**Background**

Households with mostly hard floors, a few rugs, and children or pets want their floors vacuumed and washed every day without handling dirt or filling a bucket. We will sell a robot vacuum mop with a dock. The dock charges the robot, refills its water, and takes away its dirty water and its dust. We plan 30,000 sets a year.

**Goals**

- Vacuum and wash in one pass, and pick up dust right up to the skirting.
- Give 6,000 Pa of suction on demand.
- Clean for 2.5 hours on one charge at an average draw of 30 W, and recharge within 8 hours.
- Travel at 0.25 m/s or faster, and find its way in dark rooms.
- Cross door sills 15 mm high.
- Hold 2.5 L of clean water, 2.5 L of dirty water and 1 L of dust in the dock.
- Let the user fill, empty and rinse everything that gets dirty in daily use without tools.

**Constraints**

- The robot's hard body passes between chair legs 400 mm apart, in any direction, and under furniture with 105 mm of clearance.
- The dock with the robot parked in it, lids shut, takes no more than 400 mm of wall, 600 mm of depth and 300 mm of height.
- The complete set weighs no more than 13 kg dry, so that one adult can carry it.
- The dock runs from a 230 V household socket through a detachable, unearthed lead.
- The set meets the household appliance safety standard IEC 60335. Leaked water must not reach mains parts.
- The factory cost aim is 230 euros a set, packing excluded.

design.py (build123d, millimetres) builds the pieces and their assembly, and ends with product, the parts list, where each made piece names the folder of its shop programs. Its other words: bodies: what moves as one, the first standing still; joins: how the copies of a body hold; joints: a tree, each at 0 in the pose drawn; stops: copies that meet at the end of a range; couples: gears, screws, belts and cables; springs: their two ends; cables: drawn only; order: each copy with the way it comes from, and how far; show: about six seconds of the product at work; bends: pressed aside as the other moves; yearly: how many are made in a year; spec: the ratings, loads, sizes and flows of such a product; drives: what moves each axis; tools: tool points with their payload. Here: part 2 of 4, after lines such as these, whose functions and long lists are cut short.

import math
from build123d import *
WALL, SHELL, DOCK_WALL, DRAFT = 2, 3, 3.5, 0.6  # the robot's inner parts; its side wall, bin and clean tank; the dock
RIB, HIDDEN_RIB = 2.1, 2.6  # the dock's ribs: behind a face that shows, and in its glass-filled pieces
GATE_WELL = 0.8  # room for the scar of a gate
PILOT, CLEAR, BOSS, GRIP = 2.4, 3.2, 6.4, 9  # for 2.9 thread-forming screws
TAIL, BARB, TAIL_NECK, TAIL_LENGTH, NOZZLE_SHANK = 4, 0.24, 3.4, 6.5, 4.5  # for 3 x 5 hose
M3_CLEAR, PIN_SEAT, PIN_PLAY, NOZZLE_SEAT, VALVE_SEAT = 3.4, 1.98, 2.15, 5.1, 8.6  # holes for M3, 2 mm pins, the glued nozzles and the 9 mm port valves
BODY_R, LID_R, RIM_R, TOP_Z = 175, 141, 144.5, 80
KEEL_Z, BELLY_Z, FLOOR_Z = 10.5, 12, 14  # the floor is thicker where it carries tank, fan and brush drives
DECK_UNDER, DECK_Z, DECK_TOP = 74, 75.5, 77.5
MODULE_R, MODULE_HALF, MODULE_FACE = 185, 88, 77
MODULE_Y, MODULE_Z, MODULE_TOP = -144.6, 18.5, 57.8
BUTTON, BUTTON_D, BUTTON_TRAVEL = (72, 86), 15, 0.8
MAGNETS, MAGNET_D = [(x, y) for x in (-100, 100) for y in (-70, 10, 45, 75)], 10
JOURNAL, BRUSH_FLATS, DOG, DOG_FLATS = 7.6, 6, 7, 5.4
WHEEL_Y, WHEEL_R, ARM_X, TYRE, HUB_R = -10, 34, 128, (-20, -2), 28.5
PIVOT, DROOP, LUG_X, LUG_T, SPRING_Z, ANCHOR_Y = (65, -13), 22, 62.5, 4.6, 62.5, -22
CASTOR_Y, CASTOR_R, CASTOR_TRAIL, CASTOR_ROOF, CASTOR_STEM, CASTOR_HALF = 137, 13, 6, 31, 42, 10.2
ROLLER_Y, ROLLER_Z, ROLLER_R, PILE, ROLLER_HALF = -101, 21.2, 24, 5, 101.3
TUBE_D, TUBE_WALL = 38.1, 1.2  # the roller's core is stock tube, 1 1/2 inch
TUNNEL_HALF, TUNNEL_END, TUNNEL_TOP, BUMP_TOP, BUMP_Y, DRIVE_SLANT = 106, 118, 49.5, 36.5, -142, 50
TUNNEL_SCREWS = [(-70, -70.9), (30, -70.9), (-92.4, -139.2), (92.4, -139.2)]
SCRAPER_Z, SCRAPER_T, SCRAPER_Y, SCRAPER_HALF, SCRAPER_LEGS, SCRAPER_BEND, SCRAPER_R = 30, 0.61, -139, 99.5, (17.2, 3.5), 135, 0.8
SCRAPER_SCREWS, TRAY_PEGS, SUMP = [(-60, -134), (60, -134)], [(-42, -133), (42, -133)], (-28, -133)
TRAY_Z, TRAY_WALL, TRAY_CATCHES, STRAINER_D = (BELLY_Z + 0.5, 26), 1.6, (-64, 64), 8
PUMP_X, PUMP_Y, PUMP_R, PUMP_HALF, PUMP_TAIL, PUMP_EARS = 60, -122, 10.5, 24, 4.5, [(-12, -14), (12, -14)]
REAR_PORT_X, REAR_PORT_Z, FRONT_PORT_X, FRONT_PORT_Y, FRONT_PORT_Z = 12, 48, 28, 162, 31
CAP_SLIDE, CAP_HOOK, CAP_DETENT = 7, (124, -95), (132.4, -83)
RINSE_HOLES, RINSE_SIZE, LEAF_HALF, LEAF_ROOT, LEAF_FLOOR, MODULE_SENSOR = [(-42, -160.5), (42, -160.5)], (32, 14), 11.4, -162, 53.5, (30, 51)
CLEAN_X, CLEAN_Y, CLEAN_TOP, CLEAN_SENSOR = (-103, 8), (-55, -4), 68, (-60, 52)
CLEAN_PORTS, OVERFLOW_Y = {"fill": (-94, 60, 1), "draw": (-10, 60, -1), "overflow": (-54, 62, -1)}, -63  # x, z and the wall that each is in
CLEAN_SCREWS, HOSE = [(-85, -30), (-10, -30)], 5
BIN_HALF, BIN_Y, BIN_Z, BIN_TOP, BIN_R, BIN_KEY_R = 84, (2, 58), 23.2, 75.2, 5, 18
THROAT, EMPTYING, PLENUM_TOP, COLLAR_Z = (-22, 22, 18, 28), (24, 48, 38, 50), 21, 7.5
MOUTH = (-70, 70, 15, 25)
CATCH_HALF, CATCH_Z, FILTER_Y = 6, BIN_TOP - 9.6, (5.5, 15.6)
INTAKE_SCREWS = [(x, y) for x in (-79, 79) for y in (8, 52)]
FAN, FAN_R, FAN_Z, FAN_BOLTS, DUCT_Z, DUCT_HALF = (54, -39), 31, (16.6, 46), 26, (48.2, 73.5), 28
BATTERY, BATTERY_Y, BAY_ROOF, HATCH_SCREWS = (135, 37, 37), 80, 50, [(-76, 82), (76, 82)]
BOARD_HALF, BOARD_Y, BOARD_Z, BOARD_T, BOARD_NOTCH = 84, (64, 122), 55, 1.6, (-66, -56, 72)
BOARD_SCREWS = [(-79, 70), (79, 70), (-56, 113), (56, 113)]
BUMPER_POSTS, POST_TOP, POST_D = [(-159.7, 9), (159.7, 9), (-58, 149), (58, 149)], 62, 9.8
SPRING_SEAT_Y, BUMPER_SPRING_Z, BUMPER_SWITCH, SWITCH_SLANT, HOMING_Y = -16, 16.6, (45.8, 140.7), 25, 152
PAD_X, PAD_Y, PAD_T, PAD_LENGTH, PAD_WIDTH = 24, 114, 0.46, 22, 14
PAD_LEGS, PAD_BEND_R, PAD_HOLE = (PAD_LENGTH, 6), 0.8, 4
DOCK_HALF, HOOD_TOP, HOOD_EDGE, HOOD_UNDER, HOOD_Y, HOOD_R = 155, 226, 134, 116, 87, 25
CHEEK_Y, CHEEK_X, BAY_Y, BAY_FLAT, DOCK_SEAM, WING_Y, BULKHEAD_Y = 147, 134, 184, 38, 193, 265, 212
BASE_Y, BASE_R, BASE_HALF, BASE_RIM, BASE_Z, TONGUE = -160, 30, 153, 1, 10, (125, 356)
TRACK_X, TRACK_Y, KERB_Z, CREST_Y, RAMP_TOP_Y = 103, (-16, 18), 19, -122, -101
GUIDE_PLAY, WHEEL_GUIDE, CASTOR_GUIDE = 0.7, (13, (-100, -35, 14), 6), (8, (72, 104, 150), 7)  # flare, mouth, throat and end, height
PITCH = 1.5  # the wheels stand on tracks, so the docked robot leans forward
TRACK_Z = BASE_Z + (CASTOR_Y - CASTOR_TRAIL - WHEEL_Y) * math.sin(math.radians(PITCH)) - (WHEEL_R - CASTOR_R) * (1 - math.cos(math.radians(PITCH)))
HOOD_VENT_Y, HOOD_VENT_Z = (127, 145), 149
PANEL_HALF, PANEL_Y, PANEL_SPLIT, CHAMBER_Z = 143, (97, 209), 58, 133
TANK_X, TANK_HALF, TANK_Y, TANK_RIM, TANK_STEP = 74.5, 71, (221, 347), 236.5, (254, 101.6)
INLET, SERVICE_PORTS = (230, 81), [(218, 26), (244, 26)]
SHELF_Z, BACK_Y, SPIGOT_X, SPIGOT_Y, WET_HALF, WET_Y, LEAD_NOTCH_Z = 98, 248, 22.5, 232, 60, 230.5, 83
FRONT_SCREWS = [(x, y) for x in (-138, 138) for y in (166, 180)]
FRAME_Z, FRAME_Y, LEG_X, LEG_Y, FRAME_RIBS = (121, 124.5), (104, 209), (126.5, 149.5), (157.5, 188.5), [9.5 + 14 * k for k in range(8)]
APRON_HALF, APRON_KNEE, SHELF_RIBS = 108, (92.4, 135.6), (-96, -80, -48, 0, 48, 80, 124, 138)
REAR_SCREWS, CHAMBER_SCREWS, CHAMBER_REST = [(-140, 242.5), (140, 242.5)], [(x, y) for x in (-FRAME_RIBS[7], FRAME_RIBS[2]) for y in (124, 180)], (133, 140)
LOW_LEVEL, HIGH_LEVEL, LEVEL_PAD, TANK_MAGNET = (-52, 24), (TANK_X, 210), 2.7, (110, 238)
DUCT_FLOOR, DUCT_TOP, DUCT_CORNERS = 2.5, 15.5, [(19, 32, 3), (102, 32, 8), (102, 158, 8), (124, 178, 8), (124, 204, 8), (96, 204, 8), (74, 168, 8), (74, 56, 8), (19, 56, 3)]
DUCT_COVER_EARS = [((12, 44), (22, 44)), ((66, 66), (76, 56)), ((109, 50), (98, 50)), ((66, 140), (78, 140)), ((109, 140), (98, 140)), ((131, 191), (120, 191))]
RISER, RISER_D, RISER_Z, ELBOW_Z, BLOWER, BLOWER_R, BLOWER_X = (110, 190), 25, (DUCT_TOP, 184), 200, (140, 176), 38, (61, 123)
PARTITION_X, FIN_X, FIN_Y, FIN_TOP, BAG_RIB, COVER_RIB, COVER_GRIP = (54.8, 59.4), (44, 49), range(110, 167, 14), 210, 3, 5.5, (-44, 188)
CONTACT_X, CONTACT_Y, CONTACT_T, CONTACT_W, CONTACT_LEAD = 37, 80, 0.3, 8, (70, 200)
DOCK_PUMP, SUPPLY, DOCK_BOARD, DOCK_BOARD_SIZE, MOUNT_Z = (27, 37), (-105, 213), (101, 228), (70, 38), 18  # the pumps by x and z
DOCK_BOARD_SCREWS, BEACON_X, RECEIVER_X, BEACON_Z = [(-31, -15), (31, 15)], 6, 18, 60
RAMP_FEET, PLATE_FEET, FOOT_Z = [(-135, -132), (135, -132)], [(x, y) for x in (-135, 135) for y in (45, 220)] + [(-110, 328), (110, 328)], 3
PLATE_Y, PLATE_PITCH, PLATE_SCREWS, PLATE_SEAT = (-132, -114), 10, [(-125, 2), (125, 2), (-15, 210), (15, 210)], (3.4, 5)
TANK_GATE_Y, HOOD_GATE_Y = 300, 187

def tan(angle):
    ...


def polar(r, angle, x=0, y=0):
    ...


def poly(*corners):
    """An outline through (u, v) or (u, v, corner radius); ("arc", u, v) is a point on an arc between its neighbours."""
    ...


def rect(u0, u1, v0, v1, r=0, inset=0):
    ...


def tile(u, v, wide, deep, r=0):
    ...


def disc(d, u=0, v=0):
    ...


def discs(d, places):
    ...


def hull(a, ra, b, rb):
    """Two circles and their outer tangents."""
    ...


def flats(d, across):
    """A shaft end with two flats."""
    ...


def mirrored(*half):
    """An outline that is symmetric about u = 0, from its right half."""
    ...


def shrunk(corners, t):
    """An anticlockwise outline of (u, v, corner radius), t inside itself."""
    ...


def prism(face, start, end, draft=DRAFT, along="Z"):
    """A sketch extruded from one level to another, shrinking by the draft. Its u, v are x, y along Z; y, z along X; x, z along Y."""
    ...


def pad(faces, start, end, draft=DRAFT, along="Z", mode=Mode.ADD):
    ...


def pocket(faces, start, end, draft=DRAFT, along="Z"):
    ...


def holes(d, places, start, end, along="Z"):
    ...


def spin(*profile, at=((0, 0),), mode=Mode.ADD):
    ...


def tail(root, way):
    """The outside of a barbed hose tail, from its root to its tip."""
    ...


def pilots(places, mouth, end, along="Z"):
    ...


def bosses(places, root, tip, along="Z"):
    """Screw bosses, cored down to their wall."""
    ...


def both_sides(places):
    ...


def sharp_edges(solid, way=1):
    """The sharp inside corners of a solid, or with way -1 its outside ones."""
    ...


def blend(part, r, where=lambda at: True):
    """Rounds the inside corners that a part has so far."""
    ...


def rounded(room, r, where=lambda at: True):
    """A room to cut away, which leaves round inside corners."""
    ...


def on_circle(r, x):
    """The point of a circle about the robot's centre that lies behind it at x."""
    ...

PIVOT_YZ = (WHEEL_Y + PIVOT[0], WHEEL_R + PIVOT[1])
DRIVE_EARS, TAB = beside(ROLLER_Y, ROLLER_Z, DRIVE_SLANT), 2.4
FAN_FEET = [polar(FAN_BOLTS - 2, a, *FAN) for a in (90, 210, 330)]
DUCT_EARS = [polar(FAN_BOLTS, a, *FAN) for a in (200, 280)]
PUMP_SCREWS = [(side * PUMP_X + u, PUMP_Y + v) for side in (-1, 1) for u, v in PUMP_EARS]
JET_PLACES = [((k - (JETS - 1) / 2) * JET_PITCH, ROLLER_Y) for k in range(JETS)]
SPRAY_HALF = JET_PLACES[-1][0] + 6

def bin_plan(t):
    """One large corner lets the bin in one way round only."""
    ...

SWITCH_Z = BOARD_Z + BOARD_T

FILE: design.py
def make_button():
    r = BUTTON_D / 2
    with BuildPart() as p:
        spin((0, TOP_Z - 0.3), (2.5, TOP_Z - 0.3), (2.8, TOP_Z), (r - 0.1, TOP_Z), (r, DECK_Z), (r + 1.8, DECK_Z), (r + 1.8, DECK_Z - 1.2), (r - 1.5, DECK_Z - 1.2), (r - 1.6, TOP_Z - WALL),
             (1.8, TOP_Z - WALL), (1.5, SWITCH_Z + 5), (0, SWITCH_Z + 5))
    return p.part


def make_battery_hatch():
    front = BATTERY_Y + BATTERY[1] / 2 + 4.5
    with BuildPart() as p:
        pad([tile(0, BATTERY_Y + 1, BATTERY[0] + 7, BATTERY[1] + 7, 4), hull(HATCH_SCREWS[0], 5, HATCH_SCREWS[1], 5)], BELLY_Z - WALL, BELLY_Z, 0)
        pocket(poly((front - 3, BELLY_Z - WALL), (front + 1, BELLY_Z - WALL), (front + 1, BELLY_Z - 0.3)), -80, 80, 0, "X")  # slides over a sill
        holes(CLEAR, HATCH_SCREWS, BELLY_Z - WALL, BELLY_Z)
    return p.part


def make_intake_plate():
    """Only rubber lips reach the floor beside the suction mouth; the collar of the emptying port is bevelled all round"""
    under = BELLY_Z - WALL
    with BuildPart() as p:
        pad(rect(-85, 85, -2, 58, 5), under, BELLY_Z, 0)
        pad(rect(*EMPTYING, 6, -7), under, COLLAR_Z, 45)
        pocket(rect(*EMPTYING, 4, -4), BELLY_Z, COLLAR_Z + WALL, 30)
        pocket([rect(*MOUTH, 2), rect(*EMPTYING, 2), *discs(CLEAR, INTAKE_SCREWS)], COLLAR_Z, BELLY_Z, 0)
    return p.part


# The rear lip wipes the floor; the front one leaves the air a gap of 3.5 and folds back over crumbs
LIP_HALF, LIP = 72, [(3, 10), (14.6, 10), (14.6, 9), (11, 0), (10, 0), (13.2, 8.8), (3, 8.8)]
FRONT_LIP = [(25.4, 10), (30.6, 10), (30.6, 8.8), (26.8, 8.8), (24.6, 3.5), (23.6, 3.5), (25.4, 9)]


def make_intake_lip():
    with BuildPart() as p:
        pad(poly(*LIP), -LIP_HALF, LIP_HALF, 0, "X")
    return p.part


def make_front_lip():
    with BuildPart() as p:
        pad(poly(*FRONT_LIP), -LIP_HALF, LIP_HALF, 0, "X")
    return p.part


def bin_window():
    return prism(rect(FAN[0] - DUCT_HALF + 3, FAN[0] + DUCT_HALF - 8, DUCT_Z[0] + 3, DUCT_Z[1] - 3, 2), BIN_Y[0] + SHELL + 1, -30, 0, "Y")


CATCHES = list(zip(BIN_Y, (-1, 1)))  # the bin's long walls, and the way out from each


def make_dust_bin():
    floor = BIN_Z + SHELL
    with BuildPart() as p:
        pad(bin_plan(0), BIN_TOP, BIN_Z)
        pocket(bin_plan(SHELL), BIN_TOP, floor)
        pad(rect(*THROAT, 4.4, -2.4), floor, 44)  # the chimney keeps the dust in
        blend(p.part, 1.3)
        pad([rect(x - 0.9, x + 0.9, BIN_Y[0] + 1.5, 13) for x in (-60, 60)], floor, 47)  # ledges and guides of the filter
        pad([rect(side * 76, side * (BIN_HALF - 1.2), FILTER_Y[1] - 0.1, FILTER_Y[1] + 2.1) for side in (-1, 1)], floor, 72)
        for y, out in CATCHES:
            pad(poly((y - out / 2, CATCH_Z), (y + out * 0.75, CATCH_Z), (y + out * 0.75, CATCH_Z + 0.6), (y - out / 2, CATCH_Z + 4)), -CATCH_HALF, CATCH_HALF, 0, "X")
        pocket(rect(*THROAT, 2), BIN_Z, 44)
        pocket(rect(*EMPTYING, 2), BIN_Z, floor)
        add(bin_window(), mode=Mode.SUBTRACT)
    return p.part


def plug_lid(outline, z, inset, grip=-0.05):
    """A flat lid with a lip that enters its vessel."""
    pad(outline(0), z, z + WALL, 0)
    pad(outline(inset - grip), z, z - 1.6, 0)
    pocket(outline(inset + 1.4), z - 1.6, z, 0)


def catch_eyes():
    return [prism(rect(-CATCH_HALF - 0.3, CATCH_HALF + 0.3, CATCH_Z - 0.15, CATCH_Z + 4.5), y + out * 0.1, y + out * 40, 0, "Y") for y, out in CATCHES]


def make_bin_lid():
    """Two loops snap over the bin's teeth, so that the bin can be lifted by its lid."""
    middle = sum(BIN_Y) / 2 + 6
    with BuildPart() as p:
        plug_lid(bin_plan, BIN_TOP, SHELL, -0.15)
        pad(rect(-CATCH_HALF - 3, CATCH_HALF + 3, BIN_Y[0] - 1.7, BIN_Y[1] + 1.7), BIN_TOP, BIN_TOP + WALL, 0)
        pad([rect(-CATCH_HALF - 3, CATCH_HALF + 3, y + out * 0.15, y + out * 1.7) for y, out in CATCHES], BIN_TOP, CATCH_Z - 3)
        add(catch_eyes(), mode=Mode.SUBTRACT)
        pad([tile(0, middle + y, 44, 15, 5) for y in (-9, 9)], BIN_TOP, BIN_TOP - 8)  # two finger wells
        pocket([tile(0, middle + y, 40, 11, 3) for y in (-9, 9)], BIN_TOP + WALL, BIN_TOP - 6)
    return p.part


def duct_plan(t):
    x, y = FAN
    return poly((x - DUCT_HALF + t, 2 * t), (x + DUCT_HALF - t, 2 * t), (x + DUCT_HALF - t, -14), polar(17 - t, -22, x, y), ("arc", x, y - 17 + t), polar(17 - t, 202, x, y), (x - DUCT_HALF + t, -14))


def duct_bore():
    return prism(rect(FAN[0] - DUCT_HALF, FAN[0] + DUCT_HALF, *DUCT_Z, 1, WALL), 1, -60, along="Y") & prism(duct_plan(WALL + 0.1), 40, 80, 0)


def make_fan_duct():
    with BuildPart() as p:
        pad(duct_plan(0), *DUCT_Z)
        pad([hull(FAN, 6, ear, 4) for ear in DUCT_EARS], DUCT_Z[0], DUCT_Z[0] + WALL, 0)
        add(duct_bore(), mode=Mode.SUBTRACT)
        pocket([disc(26, *FAN), *discs(M3_CLEAR, DUCT_EARS)], DUCT_Z[0], DUCT_Z[0] + 3, 0)
    return p.part



def tunnel(t):
    y, half = ROLLER_Y, ROLLER_R + 4 - t
    return poly((y + half, FLOOR_Z - t), (y + half - 0.2, 29 - 0.3 * t, 8 - t), (y + 15 - 0.5 * t, TUNNEL_TOP - t, 8 - t), (y - 15 + 0.4 * t, TUNNEL_TOP - t, 8 - t), (y - half + 0.3, 37 - 0.4 * t, 8 - t), (y - half, FLOOR_Z - t))


def sump_plan(t, front):
    """The tapered room behind the roller, t inside the housing's skin."""
    return mirrored((82 - 0.25 * t, BUMP_Y + t), (103 - t, BUMP_Y + 9.5 + 0.65 * t), (103 - t, front))


def tunnel_ends(t=0):
    """The idle end is shut, with room for the roller to slide off its dog."""
    return prism(shrunk([(-130, -160, 0), (76.6, -160, 0), (TUNNEL_END, -121.6, 0), (TUNNEL_END, -50, 0), (-130, -50, 0)], t), FLOOR_Z, 70)


def housing_ports():
    """Seats of the two nozzles, and the windows that the tray snaps into."""
    return ([prism(disc(NOZZLE_SEAT, side * REAR_PORT_X, REAR_PORT_Z), BUMP_Y + 3.2, -200, 0, "Y") for side in (-1, 1)]
            + [prism(rect(x - 6.5, x + 6.5, TRAY_Z[1] - 1.25, TRAY_Z[1] + 1), BUMP_Y + 2.3, -200, 0, "Y") for x in TRAY_CATCHES])


def make_roller_housing():
    x = -TUNNEL_HALF
    with BuildPart() as p:
        pad(tunnel(0), x, TUNNEL_END + 1, 0, "X")
        add(tunnel_ends(), mode=Mode.INTERSECT)
        pad(sump_plan(0, -120), FLOOR_Z, BUMP_TOP)
        pad(discs(BOSS, TUNNEL_SCREWS), FLOOR_Z, FLOOR_Z + 10.5)
        (yf, zf), (yt, zt) = sorted(DRIVE_EARS, reverse=True)  # two tabs carry the gear case
        tabs = [poly((yf - 6, FLOOR_Z), (yf + 4.4, FLOOR_Z), (yf + 4.1, zf + 4, 3), (yf - 12.5, zf + 4)), poly((yt - 7, 48), (yt + 7, 48), (yt + 3.6, zt + 4, 3), (yt - 3.6, zt + 4, 3))]
        add([prism(tab, x, x + 3, 0, "X") & prism(rect(-130, x + TAB, -160, -50), FLOOR_Z, 70) for tab in tabs])
        add([prism(tunnel(WALL), x, TUNNEL_END, 0, "X") & prism(rect(x + 2.7, 130, -160, -50), FLOOR_Z - 1, 70) & tunnel_ends(WALL), prism(sump_plan(WALL, -118), FLOOR_Z, BUMP_TOP - WALL)], mode=Mode.SUBTRACT)
        pad([*discs(BOSS, SCRAPER_SCREWS)], BUMP_TOP - WALL, SCRAPER_Z + SCRAPER_T)
        pad([*discs(BOSS, SCRAPER_SCREWS)], BUMP_TOP, SCRAPER_Z + 12.2)
        pilots(SCRAPER_SCREWS, SCRAPER_Z + SCRAPER_T, SCRAPER_Z + 10.6)
        bosses(PUMP_SCREWS, BUMP_TOP, TUNNEL_TOP)
        pad(rect(-40, 40, BUMP_Y + 0.4, BUMP_Y + 3.2), BUMP_TOP, MODULE_SENSOR[1] + 6)  # carries the nozzles and the water module's two sensors
        pad(disc(5.8, *SUMP), BUMP_TOP - WALL, 16)  # suction pipe and its hose tail
        spin((0, BUMP_TOP), *tail(BUMP_TOP, 1), (0, BUMP_TOP + TAIL_LENGTH), at=[SUMP])
        pocket(disc(3, *SUMP), 16, BUMP_TOP)
        pocket(disc(2.6, *SUMP), BUMP_TOP + TAIL_LENGTH, BUMP_TOP)
        pilots(TUNNEL_SCREWS, FLOOR_Z, FLOOR_Z + GRIP)
        pad(tile(0, ROLLER_Y, 2 * SPRAY_HALF - 4.2, 4.8, 2), TUNNEL_TOP, TUNNEL_TOP + 0.5, 0)  # locates the spray bar
        holes(1.2, JET_PLACES, TUNNEL_TOP - WALL, TUNNEL_TOP + 0.5)
        add(housing_ports(), mode=Mode.SUBTRACT)
        holes(CLEAR, DRIVE_EARS, x, x + 2.5, "X")
        holes(DOG + 0.4, [(ROLLER_Y, ROLLER_Z)], x, x + 4, "X")
        holes(DOG + 2.4, [(ROLLER_Y, ROLLER_Z)], x, x + 1.75, "X")
    return p.part


SPRAY_TOP = TUNNEL_TOP + 3.6


def make_spray_bar():
    with BuildPart() as p:
        pad(tile(0, ROLLER_Y, 2 * SPRAY_HALF, 9, 4), TUNNEL_TOP, SPRAY_TOP)
        spin((0, SPRAY_TOP), *tail(SPRAY_TOP, 1), (0, SPRAY_TOP + TAIL_LENGTH), at=[(0, ROLLER_Y)])
        pocket(tile(0, ROLLER_Y, 2 * SPRAY_HALF - 4, 5, 2), TUNNEL_TOP, TUNNEL_TOP + WALL)
        pocket(disc(2.2, 0, ROLLER_Y), TUNNEL_TOP + WALL, SPRAY_TOP + TAIL_LENGTH)
    return p.part


def scraper_plan(length):
    """The scraper's own frame: x from its rear edge toward the roller, y along the roller."""
    return poly((0, -80, 2), (9, -SCRAPER_HALF, 2), (length, -SCRAPER_HALF, 0.3), (length, SCRAPER_HALF, 0.3), (9, SCRAPER_HALF, 2), (0, 80, 2))


SCRAPER_HOLES = [(d, (y - SCRAPER_Y, x)) for d, places in ((M3_CLEAR, SCRAPER_SCREWS), (CLEAR, TRAY_PEGS), (6.5, both_sides([SUMP]))) for x, y in places]


def make_scraper():
    """The pile runs on the round back of a bend, and the cut edge is turned away from it."""
    with BuildPart() as p:
        pad(strip(SCRAPER_LEGS, (SCRAPER_BEND,), SCRAPER_R, SCRAPER_T), -SCRAPER_HALF, SCRAPER_HALF, 0, "Y")
        pad(scraper_plan(30), 0, 10, 0, mode=Mode.INTERSECT)
        pocket([disc(d, *at) for d, at in SCRAPER_HOLES], 0, SCRAPER_T, 0)
    return p.part


def make_dirty_channel():
    """Its front wall leans onto the pile, and catches what the scraper wrings out. Two pegs locate it and two beads hold it: with the roller out, a finger pulls it down."""
    lip, (bottom, rim), back = ROLLER_Y - ROLLER_R + 0.8, TRAY_Z, BUMP_Y + 2.6

    def trough(t):
        return prism(sump_plan(2.6 + t, -120), rim, bottom + t) & prism(poly((-150, 0), (lip - t - rim * tan(12), 0), (lip - t, rim), (-150, rim)), -120, 120, 0, "X")

    with BuildPart() as p:
        add(trough(0))
        add(trough(TRAY_WALL), mode=Mode.SUBTRACT)
        spin((0, bottom), (3.2, bottom), (3, SCRAPER_Z), (1.5, SCRAPER_Z), (1.45, SCRAPER_Z + 2), (0.9, SCRAPER_Z + 3), (0, SCRAPER_Z + 3), at=TRAY_PEGS)
        pocket(discs(3.4, TRAY_PEGS), bottom, SCRAPER_Z - WALL)
        for x in TRAY_CATCHES:
            pad(poly((back + 0.5, rim - 1.8), (back + 0.5, rim), (back - 0.4, rim), (back - 1, rim - 0.6), (back - 1, rim - 0.9)), x - 6, x + 6, 0, "X")
        holes(STRAINER_D + 0.1, [SUMP], bottom + TRAY_WALL - 0.4, rim)
    return p.part


def roller_plug(part, hub):
    r = TUBE_D / 2
    pad(disc(2 * r), 0, 1.5, 0)
    spin((r - TUBE_WALL - 1.7, 1.5), (r - TUBE_WALL - 0.04, 1.5), (r - TUBE_WALL - 0.15, 9), (r - TUBE_WALL - 0.6, 9.5), (r - TUBE_WALL - 1.55, 9.5))
    pad(disc(hub), 1.5, 7.6)
    blend(part.part, 0.75, lambda at: math.hypot(at.X, at.Y) < r - TUBE_WALL - 1)


def make_drive_plug():
    with BuildPart() as p:
        roller_plug(p, 11.5)
        pocket(flats(DOG + 0.25, DOG_FLATS + 0.25), 0, 6)
    return p.part


def make_idle_plug():
    with BuildPart() as p:
        roller_plug(p, 15)
        spin((0, 0), (5.9, 0), (5.57, 0.6), (5.53, 5), (4.8, 5), (4.6, 6), (0, 6), mode=Mode.SUBTRACT)  # seat of a 685 bearing
    return p.part


def sleeve(outer, bore, start, end):
    with BuildPart() as p:
        pad(disc(outer), start, end, 0)
        holes(bore, [(0, 0)], start, end)
    return p.part


def make_roller_tube():
    return sleeve(TUBE_D, TUBE_D - 2 * TUBE_WALL, -ROLLER_HALF, ROLLER_HALF)


def make_roller_pile():
    return sleeve(2 * ROLLER_R, 2 * (ROLLER_R - PILE), -ROLLER_HALF, ROLLER_HALF)


def cap_window():
    """The steel that forms the hook's underside comes up through the foot."""
    return prism(tile(CAP_HOOK[0] - 2.2, CAP_HOOK[1], 4.4, 10.4), BELLY_Z - WALL, FLOOR_Z + 0.7, 0)


def make_idle_cap():
    """A thumb on its rib slides it outward with the roller, over a detent; then the hook drops through its slot in the floor."""
    x, y, low, (hook_x, hook_y), (click_x, click_y) = ROLLER_HALF + 1.5, ROLLER_Y, BELLY_Z - WALL, CAP_HOOK, CAP_DETENT
    with BuildPart() as p:
        pad(poly((y - 21.6, BELLY_Z), (y + 21.6, BELLY_Z), (y + 21.4, ROLLER_Z), ("arc", y, ROLLER_Z + 21.2), (y - 21.4, ROLLER_Z)), x, x + 4, 0, "X")
        pad(rect(x + 0.6, x + 3.4, y - 30, y + 30), BELLY_Z, 50, mode=Mode.INTERSECT)
        pad(poly((x + 0.6, y - 23), (116, y - 23), (click_x + 3.6, y - 2, 3), (click_x + 3.6, click_y + 3.5, 2), (click_x - 3.6, click_y + 3.5, 1), (click_x - 3.6, y + 2),
                 (click_x - 5.2, y + 2), (click_x - 5.2, y + 30, 3), (x + 0.6, y + 30)), low, BELLY_Z, 0)
        add(cap_window(), mode=Mode.SUBTRACT)
        pad(rect(hook_x, hook_x + 2.5, hook_y - 5, hook_y + 5), BELLY_Z, FLOOR_Z + 2.4, 0)
        pad(poly((hook_x, FLOOR_Z + 0.15), (hook_x, FLOOR_Z + 2.4), (hook_x - 4, FLOOR_Z + 2.4), (hook_x - 4, FLOOR_Z + 0.7), (hook_x - 3, FLOOR_Z + 0.15)), hook_y - 5, hook_y + 5, 0, "Y")
        spin((0, BELLY_Z), (1.9, BELLY_Z), (1.1, BELLY_Z + 0.7), (0, BELLY_Z + 0.7), at=[CAP_DETENT])
        pad(tile(113, y, 2, 24, 0.8), low, low - 2, 5)
        pad(disc(6.8, y, ROLLER_Z), x + 1.5, x, 0, "X")
        pad(disc(4.94, y, ROLLER_Z), x, x - 5, 0, "X")
        pocket(disc(2, y, ROLLER_Z), x + 4, x - 3.5, along="X")
    return p.part


def clean_plan(t):
    return rect(*CLEAN_X, *CLEAN_Y, 5 - t, t)


def clean_ports(wall):
    """Seats of the hose unions in the front (1) or rear (-1) wall. The overflow also vents the tank, and ends under the floor."""
    y = CLEAN_Y[wall > 0]
    return [prism(disc(NOZZLE_SEAT, x, z), y - (SHELL + 1) * wall, y + 40 * wall, 0, "Y") for x, z, side in CLEAN_PORTS.values() if side == wall]


def make_clean_tank():
    with BuildPart() as p:
        pad(clean_plan(0), CLEAN_TOP, FLOOR_Z)
        pocket(clean_plan(SHELL), CLEAN_TOP, FLOOR_Z + SHELL)
        blend(p.part, 1.3)
        pad(discs(BOSS, CLEAN_SCREWS), FLOOR_Z + SHELL, FLOOR_Z + 10.8)
        pilots(CLEAN_SCREWS, FLOOR_Z, FLOOR_Z + GRIP)
        add(clean_ports(1) + clean_ports(-1), mode=Mode.SUBTRACT)
    return p.part


def make_clean_tank_lid():
    with BuildPart() as p:
        plug_lid(clean_plan, CLEAN_TOP, SHELL, -0.1)
    return p.part


def module_plan(t, r=0):
    half = MODULE_HALF - 0.3 - t
    plan = mirrored(("arc", 0, -MODULE_R + 0.4 + t), on_circle(MODULE_R - 0.4 - t, MODULE_FACE - 0.55 * t), (half, -151.3 + 0.29 * t), (half, MODULE_Y - t))
    return plan.fillet_2d(min(r, 4.4 - t), plan.vertices()) if r else plan


def module_ports():
    """Seats of the two port valves, and of the magnet that tells the robot that the module is in."""
    return ([prism(disc(VALVE_SEAT, x, REAR_PORT_Z), MODULE_Y - 3, MODULE_Y + 40, 0, "Y") for x in (-REAR_PORT_X, REAR_PORT_X)]
            + [prism(disc(MAGNET_D + 0.2, MODULE_SENSOR[0], REAR_PORT_Z), MODULE_Y - 1, MODULE_Y + 40, 0, "Y")])


def leaf_channel(gap):
    return prism(rect(-LEAF_HALF - 3.6, LEAF_HALF + 3.6, -190, LEAF_ROOT + WALL, 0, -gap), MODULE_TOP, LEAF_FLOOR)


def under_leaf():
    return prism(rect(-LEAF_HALF - 1.8, LEAF_HALF + 1.8, LEAF_FLOOR + 1.8, MODULE_TOP + 0.6), -MODULE_R - 1, LEAF_ROOT, along="Y")


def make_dirty_tank():
    """The smoked module at the back; four baffles show through its wall."""
    with BuildPart() as p:
        pad(module_plan(0), MODULE_TOP, MODULE_Z)
        pocket(module_plan(WALL, 1.6), MODULE_TOP, MODULE_Z + WALL)
        blend(p.part, WALL / 2)
        pad([tile(x, on_circle(MODULE_R - 1.4, x)[1] + 4.6, 2.4, 9) for x in (-70, -25, 25, 70)], MODULE_Z + WALL, MODULE_TOP - 3)
        add([*module_ports(), leaf_channel(0.05)], mode=Mode.SUBTRACT)
    return p.part


def rinse_plan(grown, x=0, y=0):
    return tile(x, y, RINSE_SIZE[0] + 2 * grown, RINSE_SIZE[1] + 2 * grown, 6 + grown)


RINSE_SEAT = MODULE_TOP + 0.3


def make_dirty_tank_lid():
    """Two plugged openings to pour and rinse through. A thumb presses the leaf down into its channel, and so frees the barb from the frame's rib"""
    top = MODULE_TOP + WALL
    with BuildPart() as p:
        plug_lid(lambda t: module_plan(t, 1.6 if t else 0), MODULE_TOP, WALL, -0.1)
        add(leaf_channel(0) & prism(module_plan(0), MODULE_TOP, LEAF_FLOOR))
        add(under_leaf(), mode=Mode.SUBTRACT)
        pocket([rect(side * LEAF_HALF, side * (LEAF_HALF + 1.5), -190, LEAF_ROOT) for side in (-1, 1)], top, MODULE_TOP, 0)
        pad([poly((-178.8, top), (-178.75, top + 1), (-178, top + 1), (-174, top)), poly((-184, top), (-183.7, top + 0.8), (-182.9, top + 0.8), (-182.4, top))], 1 - LEAF_HALF, LEAF_HALF - 1, 0, "X")
        pad([rinse_plan(3.8, *at) for at in RINSE_HOLES], MODULE_TOP, RINSE_SEAT - WALL, 0)
        pocket([rinse_plan(2, *at) for at in RINSE_HOLES], top, RINSE_SEAT, 0)
        pocket([rinse_plan(0, *at) for at in RINSE_HOLES], RINSE_SEAT, RINSE_SEAT - WALL, 0)
        holes(1.2, [(0, -152)], MODULE_TOP, top)
    return p.part


def make_rinse_plug():
    """A silicone cup that stretches into its opening, with a fin to pull it by; z = 0 is its seat"""
    with BuildPart() as p:
        pad(rinse_plan(1.8), 0, 1.6, 0)
        pad(rinse_plan(0.3), 0, -WALL, 0)
        pad(rinse_plan(0.7), -WALL, -4, 25)
        pocket([tile(side * 7.6, 0, 13, 10, 4) for side in (-1, 1)], 1.6, -2.4)
    return p.part


def make_nozzle():
    """Spigot for a port valve on one side, hose tail on the other; its shank is cemented into its wall"""
    with BuildPart() as p:
        spin((1.15, -NOZZLE_SHANK - TAIL_LENGTH), *tail(-NOZZLE_SHANK, -1)[::-1], (2.52, 0.5 - NOZZLE_SHANK), (2.52, 0), (5, 0), (5, 2), (3, 2), (2.9, 11), (2, 13), (1.2, 13), (1, 0))
    return p.part


def make_hose_union():
    """A hose tail on each side of a tank's wall, into which its shank is cemented"""
    with BuildPart() as p:
        spin((1.1, -SHELL - 0.5 - TAIL_LENGTH), *tail(-SHELL - 0.5, -1)[::-1], (2.52, -SHELL), (2.52, 0), (4.5, 0), (4.5, 1.5), *tail(1.5, 1), (1.1, 1.5 + TAIL_LENGTH), (1, 0))
    return p.part


VALVE_THROAT, VALVE_LENGTH = -13.2, 20


def make_port_valve():
    """Silicone socket with a funnel; a slit valve sits behind its throat, and a hose is bonded into its tail"""
    with BuildPart() as p:
        spin((4.4, 0), (6, 0), (6, -1.2), (4.5, -1.2), (4.5, -3.6), (5, -3.6), (4.5, -5.6), (4.4, -12), (3.6, -VALVE_LENGTH), (2.45, -VALVE_LENGTH), (2.4, VALVE_THROAT), (1.9, VALVE_THROAT), (1.9, -12), (2.7, -11.4), (2.8, -2.2))
    return p.part


def strip(legs, bends, r, t):
    """Side view of a bent strip that starts along +u with its underside on v = 0."""
    at, heading, under, over = Vector(0, 0), 0, [(0, 0)], [(0, t)]
    for leg, bend in zip(legs, (*bends, 0)):
        at += Vector(polar(leg, heading))
        under.append((at.X, at.Y))
        over.append(polar(t, heading + 90, at.X, at.Y))
        if bend:
            side, low = math.copysign(90, bend), r + t * (bend > 0)
            centre = polar(low, heading + side, at.X, at.Y)
            for edge, radius in ((under, low), (over, 2 * r + t - low)):
                edge += [("arc", *polar(radius, heading - side + bend / 2, *centre)), polar(radius, heading - side + bend, *centre)]
            at, heading = Vector(under[-1]), heading + bend
    return poly(*under, *over[::-1])


def make_charging_pad():
    with BuildPart() as p:
        pad(strip(PAD_LEGS, (90,), PAD_BEND_R, PAD_T), -PAD_WIDTH / 2, PAD_WIDTH / 2, 0, "Y")
        holes(CLEAR, [(PAD_HOLE, 0)], 0, PAD_T)
    return p.part


# Die-cut seals and pads: thickness, outline, windows

def cut_sheet(thickness, outline, *windows):
    with BuildPart() as p:
        pad(outline, 0, thickness, 0)
        if windows:
            pocket(list(windows), 0, thickness, 0)
    return p.part


def make_bin_gasket():
    return cut_sheet(3, poly((-27, 13, 2), (57, 13, 2), (57, 57.6, 2), (15, 57.6, 2), (15, 33, 2), (-27, 33, 2)), rect(*THROAT, 2, -1), rect(*EMPTYING, 2, -4))


def make_bin_flap():
    """Glued along its rear edge only: the robot's suction shuts it and the dock's bends it open; drawn shut"""
    return cut_sheet(1, rect(*EMPTYING, 2, -3))


def make_duct_gasket():
    return cut_sheet(3, tile(0, 0, 2 * DUCT_HALF + 2, 26, 2), tile(0, 0, 2 * DUCT_HALF - 6, 19, 1))


def make_inlet_gasket():
    return cut_sheet(3, disc(38), disc(28))


def make_fan_pad():
    return cut_sheet(3, disc(2 * FAN_R - 2), disc(34), *discs(6, [(x - FAN[0], y - FAN[1]) for x, y in FAN_FEET]))


def make_exhaust_foam():
    return cut_sheet(8, tile(0, 0, 20, 30, 1))


def make_port_gasket():
    return cut_sheet(6, rect(*EMPTYING, 6, -7), rect(*EMPTYING, 1))


def make_battery_pad():
    return cut_sheet(1.5, tile(0, 0, 100, 18, 2))


def make_blower_filter():
    return cut_sheet(5, tile(0, 0, 66, 72, 3))


def make_cover_gasket():
    return cut_sheet(1, panel_plan(-1, 0.2, 0.3), panel_plan(-1, 3.5, 3.4))


def make_tank_gasket():
    return cut_sheet(3, rect(-TANK_HALF - 2, TANK_HALF + 2, TANK_Y[0] - 2.8, TANK_Y[1] + 2, 6), rect(-TANK_HALF, TANK_HALF, *TANK_Y, 4, 2.2))


# Coil springs: wire, outside, coils, free length, fitted length
SPRINGS = {"wheel": (0.9, 7.5, 33, 44, PIVOT_YZ[0] + LUG_X - PIVOT[0] - 1.6 - ANCHOR_Y - 2), "bumper": (0.4, 5, 12, 27, BUMPER_POSTS[1][1] - POST_D / 2 - SPRING_SEAT_Y), "button": (0.7, 11.4, 5, 25, TOP_Z - WALL - SWITCH_Z)}


def coil(name):
    wire, outside, _, _, fitted = SPRINGS[name]
    return sleeve(outside, outside - 2 * wire, 0, fitted)


def make_wheel_spring():
    return coil("wheel")


def make_bumper_spring():
    return coil("bumper")


def make_button_spring():
    return coil("button")


def make_main_board():
    (y0, y1), (n0, n1, ny) = BOARD_Y, BOARD_NOTCH
    return cut_sheet(BOARD_T, poly((-BOARD_HALF, y0, 2), (n0, y0, 1), (n0, ny, 2), (n1, ny, 2), (n1, y0, 1), (BOARD_HALF, y0, 2), (BOARD_HALF, y1, 2), (-BOARD_HALF, y1, 2)), *discs(CLEAR, BOARD_SCREWS))

def make_dock_board():
    return cut_sheet(BOARD_T, tile(0, 0, *DOCK_BOARD_SIZE, 2), *discs(CLEAR, DOCK_BOARD_SCREWS))


# The dock, in the room's frame

ROBOT = Pos(0, WHEEL_Y, TRACK_Z + WHEEL_R) * Rot(-PITCH, 0, 0) * Pos(0, -WHEEL_Y, -WHEEL_R)
_, NOZZLE_Y, NOZZLE_Z = (ROBOT * Pos(0, FRONT_PORT_Y + 2, FRONT_PORT_Z)).position
BASE_UNDER, PLATE_TOP, CORNER_R = BASE_Z - DOCK_WALL, BASE_RIM + DOCK_WALL, DOCK_WALL / 2
SUPPLY_SCREWS = [(SUPPLY[0], SUPPLY[1] + y) for y in (-27.5, 27.5)]
DOCK_PUMP_SCREWS, DOCK_PUMP_Y = both_sides([(DOCK_PUMP[0] + v, DOCK_PUMP[1] + u) for u, v in PUMP_EARS]), WET_Y + PUMP_R
DOCK_BOARD_POSTS = [(DOCK_BOARD[0] + u, DOCK_BOARD[1] + v) for u, v in DOCK_BOARD_SCREWS]
BLOWER_FEET = [(x, BLOWER[0]) for x in (BLOWER_X[0] + 14, BLOWER_X[1] - 14)]
DUCT_COVER_SCREWS, DUCT_COVER_SEAT = [screw for screw, _ in DUCT_COVER_EARS], 3.2


def half_width(z):
    return DOCK_HALF - (HOOD_TOP - z) * tan(DRAFT)


def seam_y(z):
    return DOCK_SEAM - (HOOD_TOP - z) * tan(DRAFT)


def base_plan(t, front=BASE_Y, front_r=BASE_R):
    """The base plate from above, t inside its edge; it steps in between the rear housing's wings, and again to the tongue under the tanks."""
    step, wings, back, r = seam_y(BASE_Z) - t, 148 - t, BACK_Y - 0.5 - t, 2 if t else 0
    return mirrored((BASE_HALF - t, front + t, front_r - t), (BASE_HALF - t, step, r), (wings, step, r), (wings, back, 2), (TONGUE[0] - t, back, r), (TONGUE[0] - t, TONGUE[1] - t, 10 - t))


def base_body(t):
    """The base plate's outside, or with t the hollow under it: a steep sill in the middle, a long ramp for each wheel.
    The tracks rise late, so that the brushes' hubs pass over them."""
    low, lip, front = BASE_RIM - t, BASE_RIM + 1.8, BASE_Y - 2

    def lane(x0, x1, *top):
        side = prism(poly((front, low - 1), *[(y, z - t) for y, z in top], (top[-1][0], low - 1)), x0 - 1, x1 + 1, 0, "X")
        return side & prism(rect(x0, x1, -200, 400), low - 1, 20, 3)

    deck = lane(-170, 170, (front, lip), (RAMP_TOP_Y, BASE_Z), (TONGUE[1] + 10, BASE_Z))
    sill = lane(-TRACK_X + t, TRACK_X - t, (front, lip + 0.3), (CREST_Y, BASE_Z), (CREST_Y + 30, BASE_Z))
    tracks = [lane(*sorted((side * (TRACK_X - 1 + t), side * 170)), (TRACK_Y[0] - 40, BASE_Z - 0.6), (TRACK_Y[0], TRACK_Z), (TRACK_Y[1], TRACK_Z), (TRACK_Y[1] + 10, BASE_Z - 1)) for side in (-1, 1)]
    return deck.fuse(sill, *tracks) & prism(base_plan(t), low, 25)


def channel_plan(t=0):
    """The dust's way from the port to the riser, 24 x 11 at the least: a hump on the base plate, open underneath."""
    return shrunk(DUCT_CORNERS, -t)


def guide(face, shape, level):
    """A pair of walls that close in on a wheel; each begins as a ramp."""
    flare, (mouth, throat, end), high = shape
    x, top = face + GUIDE_PLAY, level + high
    line = [(x + flare, mouth), (x, throat), (x, end)]
    side = prism(poly((mouth, BASE_UNDER), (end, BASE_UNDER), (end, top), (mouth + 3 * high, top), (mouth, BASE_Z)), -160, 160, 0, "X")
    return [prism(poly(*[(s * u, v) for u, v in line], *[(s * (u + 2.2), v) for u, v in line[::-1]]), BASE_UNDER, top) & side for s in (-1, 1)]


def tuft_room(side, top):
    """The docked robot leans forward, and the foremost tuft of each brush lies here"""
    return prism(rect(side * 136, side * 150.1, 141, 158), BASE_Z - 0.8, top, 0)


def make_dock_base():
    contacts, hollow = both_sides([(CONTACT_X, CONTACT_Y)]), base_body(DOCK_WALL)
    with BuildPart() as p:
        add([base_body(0), *guide(ARM_X + TYRE[1], WHEEL_GUIDE, TRACK_Z), *guide(CASTOR_HALF, CASTOR_GUIDE, BASE_Z)])
        add(rounded(hollow, CORNER_R, lambda at: at.Z > 0 and (abs(at.X) > TRACK_X or at.Y > 0)), mode=Mode.SUBTRACT)
        pad(channel_plan(WALL), BASE_UNDER, DUCT_FLOOR)  # the dust channel
        add(rounded(prism(channel_plan(WALL), BASE_Z, DUCT_TOP), WALL, lambda at: at.Z > DUCT_TOP - 1))  # the right brush's tufts ride over it
        blend(p.part, DOCK_WALL / 4, lambda at: channel_plan(WALL + 1).is_inside((at.X, at.Y, 0)))
        for side in (-1, 1):
            kerb = prism(poly((-100, BASE_Z - 1), (-30, KERB_Z), (CHEEK_Y - 0.4, KERB_Z), (CHEEK_Y, BASE_Z - 1)), side * 145, side * 155, 0, "X")
            add((kerb & prism(rect(side * (BASE_HALF - 2.4), side * (BASE_HALF - 0.1), -120, 160), BASE_Z - 1, 25)))
            treads = [(y, BASE_RIM + 1.8 + (y - BASE_Y + 2) * (BASE_Z - BASE_RIM - 1.8) / (RAMP_TOP_Y - BASE_Y + 2)) for y in range(-146, -104, 6)]
            pad([poly((y - 1.5, z - 0.8), (y - 0.5, z + 0.7), (y + 0.7, z + 0.8), (y + 1.7, z - 0.5)) for y, z in treads], side * 107, side * 138, 0, "X")
        # underneath: ribs under the wheels, seats for the ramp's feet, bosses
        add([prism(tile(side * x, 0, RIB, 100), TRACK_Z, BASE_UNDER) & base_body(DOCK_WALL / 2) for side in (-1, 1) for x in (110, 118, 132, 140)])
        pad(discs(13, RAMP_FEET), FOOT_Z + 1.5, FOOT_Z - 0.9)
        pocket(discs(10.6, RAMP_FEET), BASE_RIM, FOOT_Z)
        pad(discs(BOSS, contacts + DUCT_COVER_SCREWS), BASE_UNDER, DUCT_COVER_SEAT + 1.5)
        pad(discs(BOSS, PLATE_SCREWS), BASE_Z + 2, PLATE_SEAT[1])
        pilots(contacts, BASE_Z, BASE_RIM)
        pilots(DUCT_COVER_SCREWS, DUCT_COVER_SEAT, BASE_Z)
        pilots(PLATE_SCREWS, PLATE_SEAT[1], BASE_Z + 0.4)
        holes(BOSS, REAR_SCREWS, BASE_RIM, BASE_UNDER)
        # on top: the riser's socket, posts for supply and board, the wet bay's kerbs and drains, guides behind the tanks
        pad(disc(RISER_D + 4.6, *RISER), DUCT_TOP - WALL, DUCT_TOP + 10)
        bosses(SUPPLY_SCREWS + DOCK_BOARD_POSTS, BASE_Z - 0.8, MOUNT_Z)
        pad([rect(side * (WET_HALF - 2.6), side * (WET_HALF - 0.5), DOCK_SEAM, BACK_Y - 4.5) for side in (-1, 1)], BASE_Z, BASE_Z + 5)
        behind = TANK_Y[1] - 1.7
        for x in (side * TANK_X + u for side in (-1, 1) for u in (-30, 30)):
            wedge = prism(poly((behind - 1, BASE_Z), (TONGUE[1], BASE_Z), (TONGUE[1], 36), (behind + 6.5, 36), (behind - 1, 20)), x - 2, x + 2, 0, "X")
            add(wedge & prism(rect(x - 1.1, x + 1.1, behind, TONGUE[1] - 0.8), BASE_Z, 40))
        add(rounded(prism(channel_plan(), DUCT_FLOOR, DUCT_TOP - WALL), WALL / 2, lambda at: at.Z > BASE_Z), mode=Mode.SUBTRACT)
        pocket([rect(*EMPTYING, 1.5), disc(RISER_D - 3, *RISER)], DUCT_TOP - WALL, DUCT_TOP, 0)
        pocket(disc(RISER_D + 0.3, *RISER), DUCT_TOP + 10, DUCT_TOP)
        pocket([*discs(CLEAR, FRONT_SCREWS + REAR_SCREWS), *discs(5, both_sides([(CONTACT_X, CONTACT_Y - 11)]) + [CONTACT_LEAD])]
               + [tile(side * DOCK_PUMP[0], WET_Y, 24, 3, 1) for side in (-1, 1)], BASE_UNDER, BASE_Z, 0)
        pocket([tile(0, HOOD_GATE_Y + 1.5, 8, 6, 1), *discs(12, both_sides([(TANK_X, TANK_GATE_Y)]))], BASE_Z, BASE_Z - GATE_WELL, 0)
        add([tuft_room(side, BASE_Z) for side in (-1, 1)], mode=Mode.SUBTRACT)
    return p.part


def cover_plan(gap):
    return [channel_plan(WALL + gap)] + [hull(screw, 4.6 + gap, root, 6 + gap) for screw, root in DUCT_COVER_EARS]


def make_bottom_plate():
    """Shuts the contacts' leads in, and makes a stiff box of the shallow base, by which the dock is carried"""
    (seat, top), half, root, sill = PLATE_SEAT, HIDDEN_RIB / 2, DOCK_WALL / 4, TRACK_X - DOCK_WALL - 2.5
    rib = mirrored((half + 2, PLATE_TOP - 1), (half + 2, PLATE_TOP), (half, PLATE_TOP, root), (half, BASE_UNDER))
    with BuildPart() as p:
        pad([rib.moved(Pos(X=k * PLATE_PITCH)) for k in range(-14, 15)], RAMP_TOP_Y, TONGUE[1], 0, "Y")
        pad(base_plan(DOCK_WALL + 1.8), BASE_RIM, BASE_UNDER, 0, mode=Mode.INTERSECT)
        pocket([rect(55, 75, 175, 205), rect(-45, 55, 60, 86), *[tile(x, y, 16, 10) for x, y in PLATE_SCREWS]], PLATE_TOP, BASE_UNDER, 0)  # room for the leads and the base's bosses
        pad([base_plan(DOCK_WALL + 0.4, PLATE_Y[1] - DOCK_WALL - 0.4, 10), rect(-sill, sill, PLATE_Y[0], 0, 6)], BASE_RIM, PLATE_TOP)
        pad([*discs(14, PLATE_FEET), tile(0, WET_Y, 88, 12, 2)], PLATE_TOP, BASE_UNDER, 0)
        pad(discs(9.4, PLATE_SCREWS), PLATE_TOP, top, 0)
        pocket(discs(10.6, PLATE_FEET), BASE_RIM, FOOT_Z, 0)
        holes(6.2, PLATE_SCREWS, BASE_RIM, seat)
        holes(CLEAR, PLATE_SCREWS, seat, top)
        pocket([*cover_plan(0.9), *discs(7, FRONT_SCREWS), *[tile(x, y, 12, 9, 2) for x, y in REAR_SCREWS], *discs(4, both_sides([(CONTACT_X, CONTACT_Y)])), tile(0, WET_Y, 84, 8, 1)], BASE_UNDER, BASE_RIM)
    return p.part


def make_channel_cover():
    """Unscrews from below to clear a blockage; the heads lie in cups."""
    with BuildPart() as p:
        pad(cover_plan(0), BASE_RIM, DUCT_FLOOR, 1)
        pad(channel_plan(-0.2), DUCT_FLOOR, DUCT_FLOOR + 0.8, 0)
        pocket(channel_plan(-1.6), DUCT_FLOOR + 0.8, DUCT_FLOOR, 0)
        pad(discs(8.8, DUCT_COVER_SCREWS), DUCT_FLOOR, DUCT_COVER_SEAT + 1.5, 1)
        holes(6.2, DUCT_COVER_SCREWS, BASE_RIM, DUCT_COVER_SEAT)
        holes(CLEAR, DUCT_COVER_SCREWS, DUCT_COVER_SEAT, DUCT_COVER_SEAT + 1.5)
    return p.part


def bay_plan(t):
    """What lies behind the bay wall, which is flat where the nozzles sit."""
    plan = mirrored((BAY_FLAT + 0.2 * t, BAY_Y + t), ("arc", 90 + 0.3 * t, BAY_Y - 14.5 + t), (CHEEK_X + 0.3 * t, CHEEK_Y + t), (170, CHEEK_Y + t), (170, 280))
    return plan.fillet_2d(30, plan.vertices().sort_by_distance((0, BAY_Y, 0))[:2])


def bay_body(t):
    return prism(bay_plan(t), HOOD_UNDER + t + 8, -5)


def hood_body(t):
    """Hood, cheeks and bay wall as one solid, t under their skin."""
    shell = prism(rect(-DOCK_HALF + t, DOCK_HALF - t, HOOD_Y + t, 260, HOOD_R - t), HOOD_TOP, BASE_Z - t)
    levels = ((HOOD_EDGE + 6 + t, DOCK_HALF + 5, HOOD_Y - 4, HOOD_R + 3), (HOOD_UNDER + t, DOCK_HALF, HOOD_Y + 15, 55))
    bevel = Solid.make_loft([rect(-x + t / 2, x - t / 2, y + t / 2, 330, r).outer_wire().moved(Pos(Z=z)) for z, x, y, r in levels], ruled=True)
    roof = prism(rect(-180, 180, 60, 300), HOOD_UNDER + t, 240, 0)
    bay = roof.fuse(bay_body(t))
    return shell & bevel.fuse(prism(rect(-170, 170, 60, 280), levels[0][0], 240, 0), bay.fillet(1.2 + t / 2, sharp_edges(bay)) - roof)


def seam_cutter():
    return prism(rect(-200, 200, 0, DOCK_SEAM + 10 * tan(DRAFT)), HOOD_TOP + 10, -10)


def hood_vents():
    return [rect(*HOOD_VENT_Y, z, z + 2) for z in (HOOD_VENT_Z + 4 * k for k in range(5))]


def bay_holes():
    """Seats of the two water nozzles, the two beacons and the receiver"""
    eyes = discs(NOZZLE_SEAT, [(x, BEACON_Z) for x in (-BEACON_X, BEACON_X, RECEIVER_X)])
    return [prism(face, BAY_Y - 3, 240, 0, "Y") for face in discs(8.1, both_sides([(FRONT_PORT_X, NOZZLE_Z)])) + eyes]


def hood_openings():
    """Along the pull: the blower's outlets under the hood, and notches over the duct and the two tufts"""
    outlets = [prism(tile(side * x, 140, 3, 24, 1), HOOD_UNDER + DOCK_WALL, HOOD_UNDER) for side in (-1, 1) for x in range(48, 119, 7)]
    return outlets + [prism(channel_plan(WALL + 1), BASE_Z, DUCT_TOP + 0.2, 6)] + [tuft_room(side, BASE_Z + 2.5) for side in (-1, 1)]


DOCK_NOZZLE_ROOT = NOZZLE_Y - BAY_Y - (HOOD_UNDER + 8 - NOZZLE_Z) * tan(DRAFT) + 0.08


def make_dock_nozzle():
    """Its tapered stalk reaches through the robot's bumper and seats in the port valve's throat"""
    root = DOCK_NOZZLE_ROOT
    with BuildPart() as p:
        spin((1.1, root - NOZZLE_SHANK - TAIL_LENGTH), *tail(root - NOZZLE_SHANK, -1)[::-1], (4, root - NOZZLE_SHANK + 0.9), (4, root), (6.5, root), (6.5, root + WALL), (4.5, root + WALL + 1), (3, 2), (2.9, 10), (1.9, 13), (1.25, 13), (0.9, root / 2))
    return p.part


def make_front_housing():
    with BuildPart() as p:
        add(hood_body(0))
        add(rounded(hood_body(DOCK_WALL), CORNER_R, lambda at: BASE_Z < at.Z < HOOD_TOP - 1), mode=Mode.SUBTRACT)
        add(seam_cutter(), mode=Mode.INTERSECT)
        pad([rect(side * (LEG_X[0] + 4), side * 151.6, LEG_Y[0] + 2, LEG_Y[1] - 1, 2) for side in (-1, 1)], BASE_Z, BASE_Z + DOCK_WALL)  # feet, clamped between base and frame
        holes(CLEAR, FRONT_SCREWS, BASE_Z, BASE_Z + DOCK_WALL)
        pad(rect(-1.6, 1.6, BAY_Y - 6, BAY_Y + 1.6), HOOD_UNDER + 1, BEACON_Z - 8)  # parts the two beacons' beams
        add([prism(rect(side * (WET_HALF - 3.4), side * (WET_HALF - 0.4), 170, seam_y(BASE_Z) - 0.3), BASE_Z, SHELF_Z - DOCK_WALL - 2.5) & bay_body(DOCK_WALL / 2) for side in (-1, 1)])  # these lap the wet bay's walls
        add(bay_holes() + hood_openings(), mode=Mode.SUBTRACT)
        for side in (-1, 1):
            pocket(hood_vents(), side * 149, side * 160, 0, "X")
    return p.part


def make_inner_frame():
    """A deck on two hollow legs, braced by webs: it takes bag chamber and blower off the overhanging hood.
    Its apron and cheeks stand between blower and skin, against the noise, and back the housings' seam"""
    (under, top), half, (front, back), foot, brim = FRAME_Z, LEG_X[1], FRAME_Y, BASE_Z + DOCK_WALL, HOOD_TOP - 2 * DOCK_WALL
    (y, z), lean, corner = APRON_KNEE, (brim - APRON_KNEE[1]) * tan(DRAFT), (WET_HALF + 9.5, LEG_Y[1] - 3)
    apron = poly((front, under), (front + 4.5, under), (y + 4.4, z + 0.2), (y + 4.4 - lean, brim), (y + lean, brim), (y, z))
    with BuildPart() as p:
        pad(mirrored((half, front, 50), (half, back, 3)), under, top)
        add(prism(apron, -APRON_HALF, APRON_HALF, 0, "X") & prism(rect(-APRON_HALF, APRON_HALF, 0, back), under, HOOD_TOP))
        pad(tile(0, LEG_Y[1] + 3, 2 * WET_HALF, 4.2), under, SHELF_Z + 2)
        for side in (-1, 1):
            pad(rect(side * LEG_X[0], side * (half - 0.3), *LEG_Y, 6), under, foot)
            pad(hull((side * corner[0], corner[1]), 2.2, (side * (LEG_X[0] + 6), LEG_Y[0] + 8), 2.2), under, DUCT_TOP + 1.5)
            pad(rect(side * (half - 4.4), side * (half - 0.1), LEG_Y[0] - 2, back - 3), top, brim)
            pad(rect(side * (half - 4.6), side * (half - 0.3), LEG_Y[1] - 7, back - 3), under, MOUNT_Z + 34)
            add(rounded(prism(rect(side * LEG_X[0], side * (half - 0.9), *LEG_Y, 3.5, DOCK_WALL), top, foot + DOCK_WALL), CORNER_R, lambda at: at.Z < under), mode=Mode.SUBTRACT)
        pad(discs(BOSS, FRONT_SCREWS), foot + DOCK_WALL, foot + GRIP + 1.5)
        pilots(FRONT_SCREWS, foot, foot + GRIP)
        pad([rect(side * x - HIDDEN_RIB / 2, side * x + HIDDEN_RIB / 2, front + 6, back - 2) for side in (-1, 1) for x in FRAME_RIBS]
            + [tile(0, v, 2 * LEG_X[0], HIDDEN_RIB) for v in (112, 124, 156, 168, 180, 200)], top, CHAMBER_Z - 3.5)
        pocket([rect(side * 45, side * 120, 127, 153, 3) for side in (-1, 1)], under, top)  # over the hood's outlets
        pad(discs(BOSS, CHAMBER_SCREWS + [CHAMBER_REST]), top, CHAMBER_Z)
        pilots(CHAMBER_SCREWS + [CHAMBER_REST], CHAMBER_Z, under)
        pocket([disc(RISER_D + 2, *RISER), tile(83, 196, 14, 14, 5)], CHAMBER_Z, under)  # the second passes the blower's lead
    return p.part


def wing_openings():
    return [prism(face, -148.5, -200, 0, "X") for face in (tile(*INLET, 27.2, 19.6, 2), *discs(VALVE_SEAT, SERVICE_PORTS))]


def make_rear_housing():
    """Side wings, a shut bulkhead before the tanks, and the shelf on which their valves meet the nozzles.
    Under it all water stays in a roofed, drained bay between two walls; mains parts lie outside it"""
    def section(t, top):
        return mirrored((half_width(-5) - t, -5), (half_width(top) - t, top))

    def room(face, mouth, end, r=CORNER_R):
        return rounded(prism(face, mouth, end, along="Y"), r, lambda at: abs(at.Y - mouth) > 1 and 0 < at.Z < HOOD_TOP + 1)

    front, shelf, behind, top, wing = seam_y(0) - 1, SHELF_Z - DOCK_WALL, BACK_Y + DOCK_WALL, HOOD_TOP - DOCK_WALL, DOCK_WALL + 0.4
    with BuildPart() as p:
        pad(mirrored((half_width(BASE_RIM), BASE_RIM - 0.6), (DOCK_HALF, HOOD_TOP)), front, WING_Y, along="Y")
        add(seam_cutter().moved(Pos(Y=0.2)), mode=Mode.SUBTRACT)
        pocket(section(DOCK_WALL, 240), front, BULKHEAD_Y, along="Y")
        pocket(section(DOCK_WALL, shelf + 0.7), front, BACK_Y, along="Y")
        add(prism(rect(-WET_HALF - 4.2, WET_HALF + 4.2, BASE_RIM + 2, SHELF_Z + 1.2), BACK_Y + 1, 175, along="Y") & prism(bay_plan(DOCK_WALL + 1.8), 0, HOOD_UNDER, 0))
        blend(p.part, CORNER_R, lambda at: at.Z > BASE_Z and (at.Z < shelf + 1 or abs(at.X) > WET_HALF + 5))
        add([room(rect(-WET_HALF - 1.1, WET_HALF + 1.1, -5, shelf + 1.2), 175, BACK_Y, DOCK_WALL / 4), room(section(wing, 120), WING_Y, behind),
             room(mirrored((half_width(SHELF_Z) - wing, SHELF_Z), (DOCK_HALF - wing, top)), WING_Y, BULKHEAD_Y + DOCK_WALL)], mode=Mode.SUBTRACT)
        pocket(rect(-147.5, 147.5, top - 9, 240), WING_Y, BULKHEAD_Y + DOCK_WALL, along="Y")
        pocket(rect(-DOCK_HALF + DOCK_WALL + 0.1, DOCK_HALF - DOCK_WALL - 0.1, top - 0.3, 240), front, BULKHEAD_Y + DOCK_WALL, along="Y")
        pocket(rect(-WET_HALF - 8, WET_HALF + 8, -5, BASE_Z + 0.8), 175, BACK_Y, along="Y")
        pocket(rect(-TONGUE[0] - 0.5, TONGUE[0] + 0.5, -5, BASE_Z), WING_Y, BACK_Y - 1, 0, "Y")
        pad([rect(x - 3.2, x + 3.2, BASE_Z, BASE_Z + 10.5, 1) for x, _ in REAR_SCREWS], BACK_Y, BACK_Y - 10.5, 0, "Y")
        pocket(rect(WET_HALF - 1, WET_HALF + 5, LEAD_NOTCH_Z - 5, LEAD_NOTCH_Z + 5), 175, 204, along="Y")
        pad([rect(x - 1.2, x + 1.2, 52, shelf + 1) for x in SHELF_RIBS], BACK_Y + 1, BACK_Y - 18, along="Y")  # these carry the shelf
        pad(discs(BOSS, DOCK_PUMP_SCREWS), BACK_Y, DOCK_PUMP_Y, along="Y")
        pilots(DOCK_PUMP_SCREWS, DOCK_PUMP_Y, BACK_Y + 1, "Y")
        # the wing is thinner where inlet and plugs snap into it
        for (_, z), high, end in ((INLET, 23.6, BACK_Y - 3), (SERVICE_PORTS[0], 13, BACK_Y + 1.2)):
            add(prism(section(2.5, 120), front, end, along="Y") & prism(tile(-DOCK_HALF, z, 24, high), front, end, along="Y"), mode=Mode.SUBTRACT)
        # guides that lead each tank's leg down to its nozzle, and seats for the level sensors
        inner, outer = TANK_X - TANK_HALF + 1.6, TANK_X + TANK_HALF - 1.6
        pad(rect(-WALL, WALL, SHELF_Z - 1, top - 4), BULKHEAD_Y + DOCK_WALL - 1, behind - 0.5, along="Y")
        pad(mirrored((0, 82), (inner, 45), (inner, 20), (inner - 2.2, 20), (inner - 2.2, 45), (0.8, 60)), behind - 1, WING_Y, along="Y")
        for side in (-1, 1):
            pad(poly(*[(side * x, z) for x, z in ((outer, 20), (outer, 45), (152, 86), (152, 74), (outer + 2.2, 45), (outer + 2.2, 20))]), behind - 1, WING_Y - 0.5, along="Y")
            for x in (28, 120):
                pad(poly((behind - 1, 14), (TANK_STEP[0] + 0.3, 14), (TANK_STEP[0] + 0.3, 32), (behind - 1, 60)), side * (x - 1), side * (x + 1), 0, "X")
        pad(tile(*HIGH_LEVEL, 15, 11, 1), BULKHEAD_Y + DOCK_WALL, BULKHEAD_Y + DOCK_WALL + LEVEL_PAD, along="Y")
        pocket(tile(*HIGH_LEVEL, 10, 6, 1), BULKHEAD_Y + DOCK_WALL + LEVEL_PAD, BULKHEAD_Y, along="Y")
        holes(4, [LOW_LEVEL], BACK_Y, behind, "Y")
        pilots(REAR_SCREWS, BASE_Z, BASE_Z + GRIP)
        holes(NOZZLE_SEAT, both_sides([(SPIGOT_X, SPIGOT_Y)]), shelf - 1, SHELF_Z + 1)
        add(wing_openings(), mode=Mode.SUBTRACT)
    return p.part


def chamber_ports():
    return [prism(face, PARTITION_X[0] - 0.5, 200, 0, "X") for face in (disc(30, *BLOWER), disc(RISER_D + 4.4, RISER[1], ELBOW_Z))]
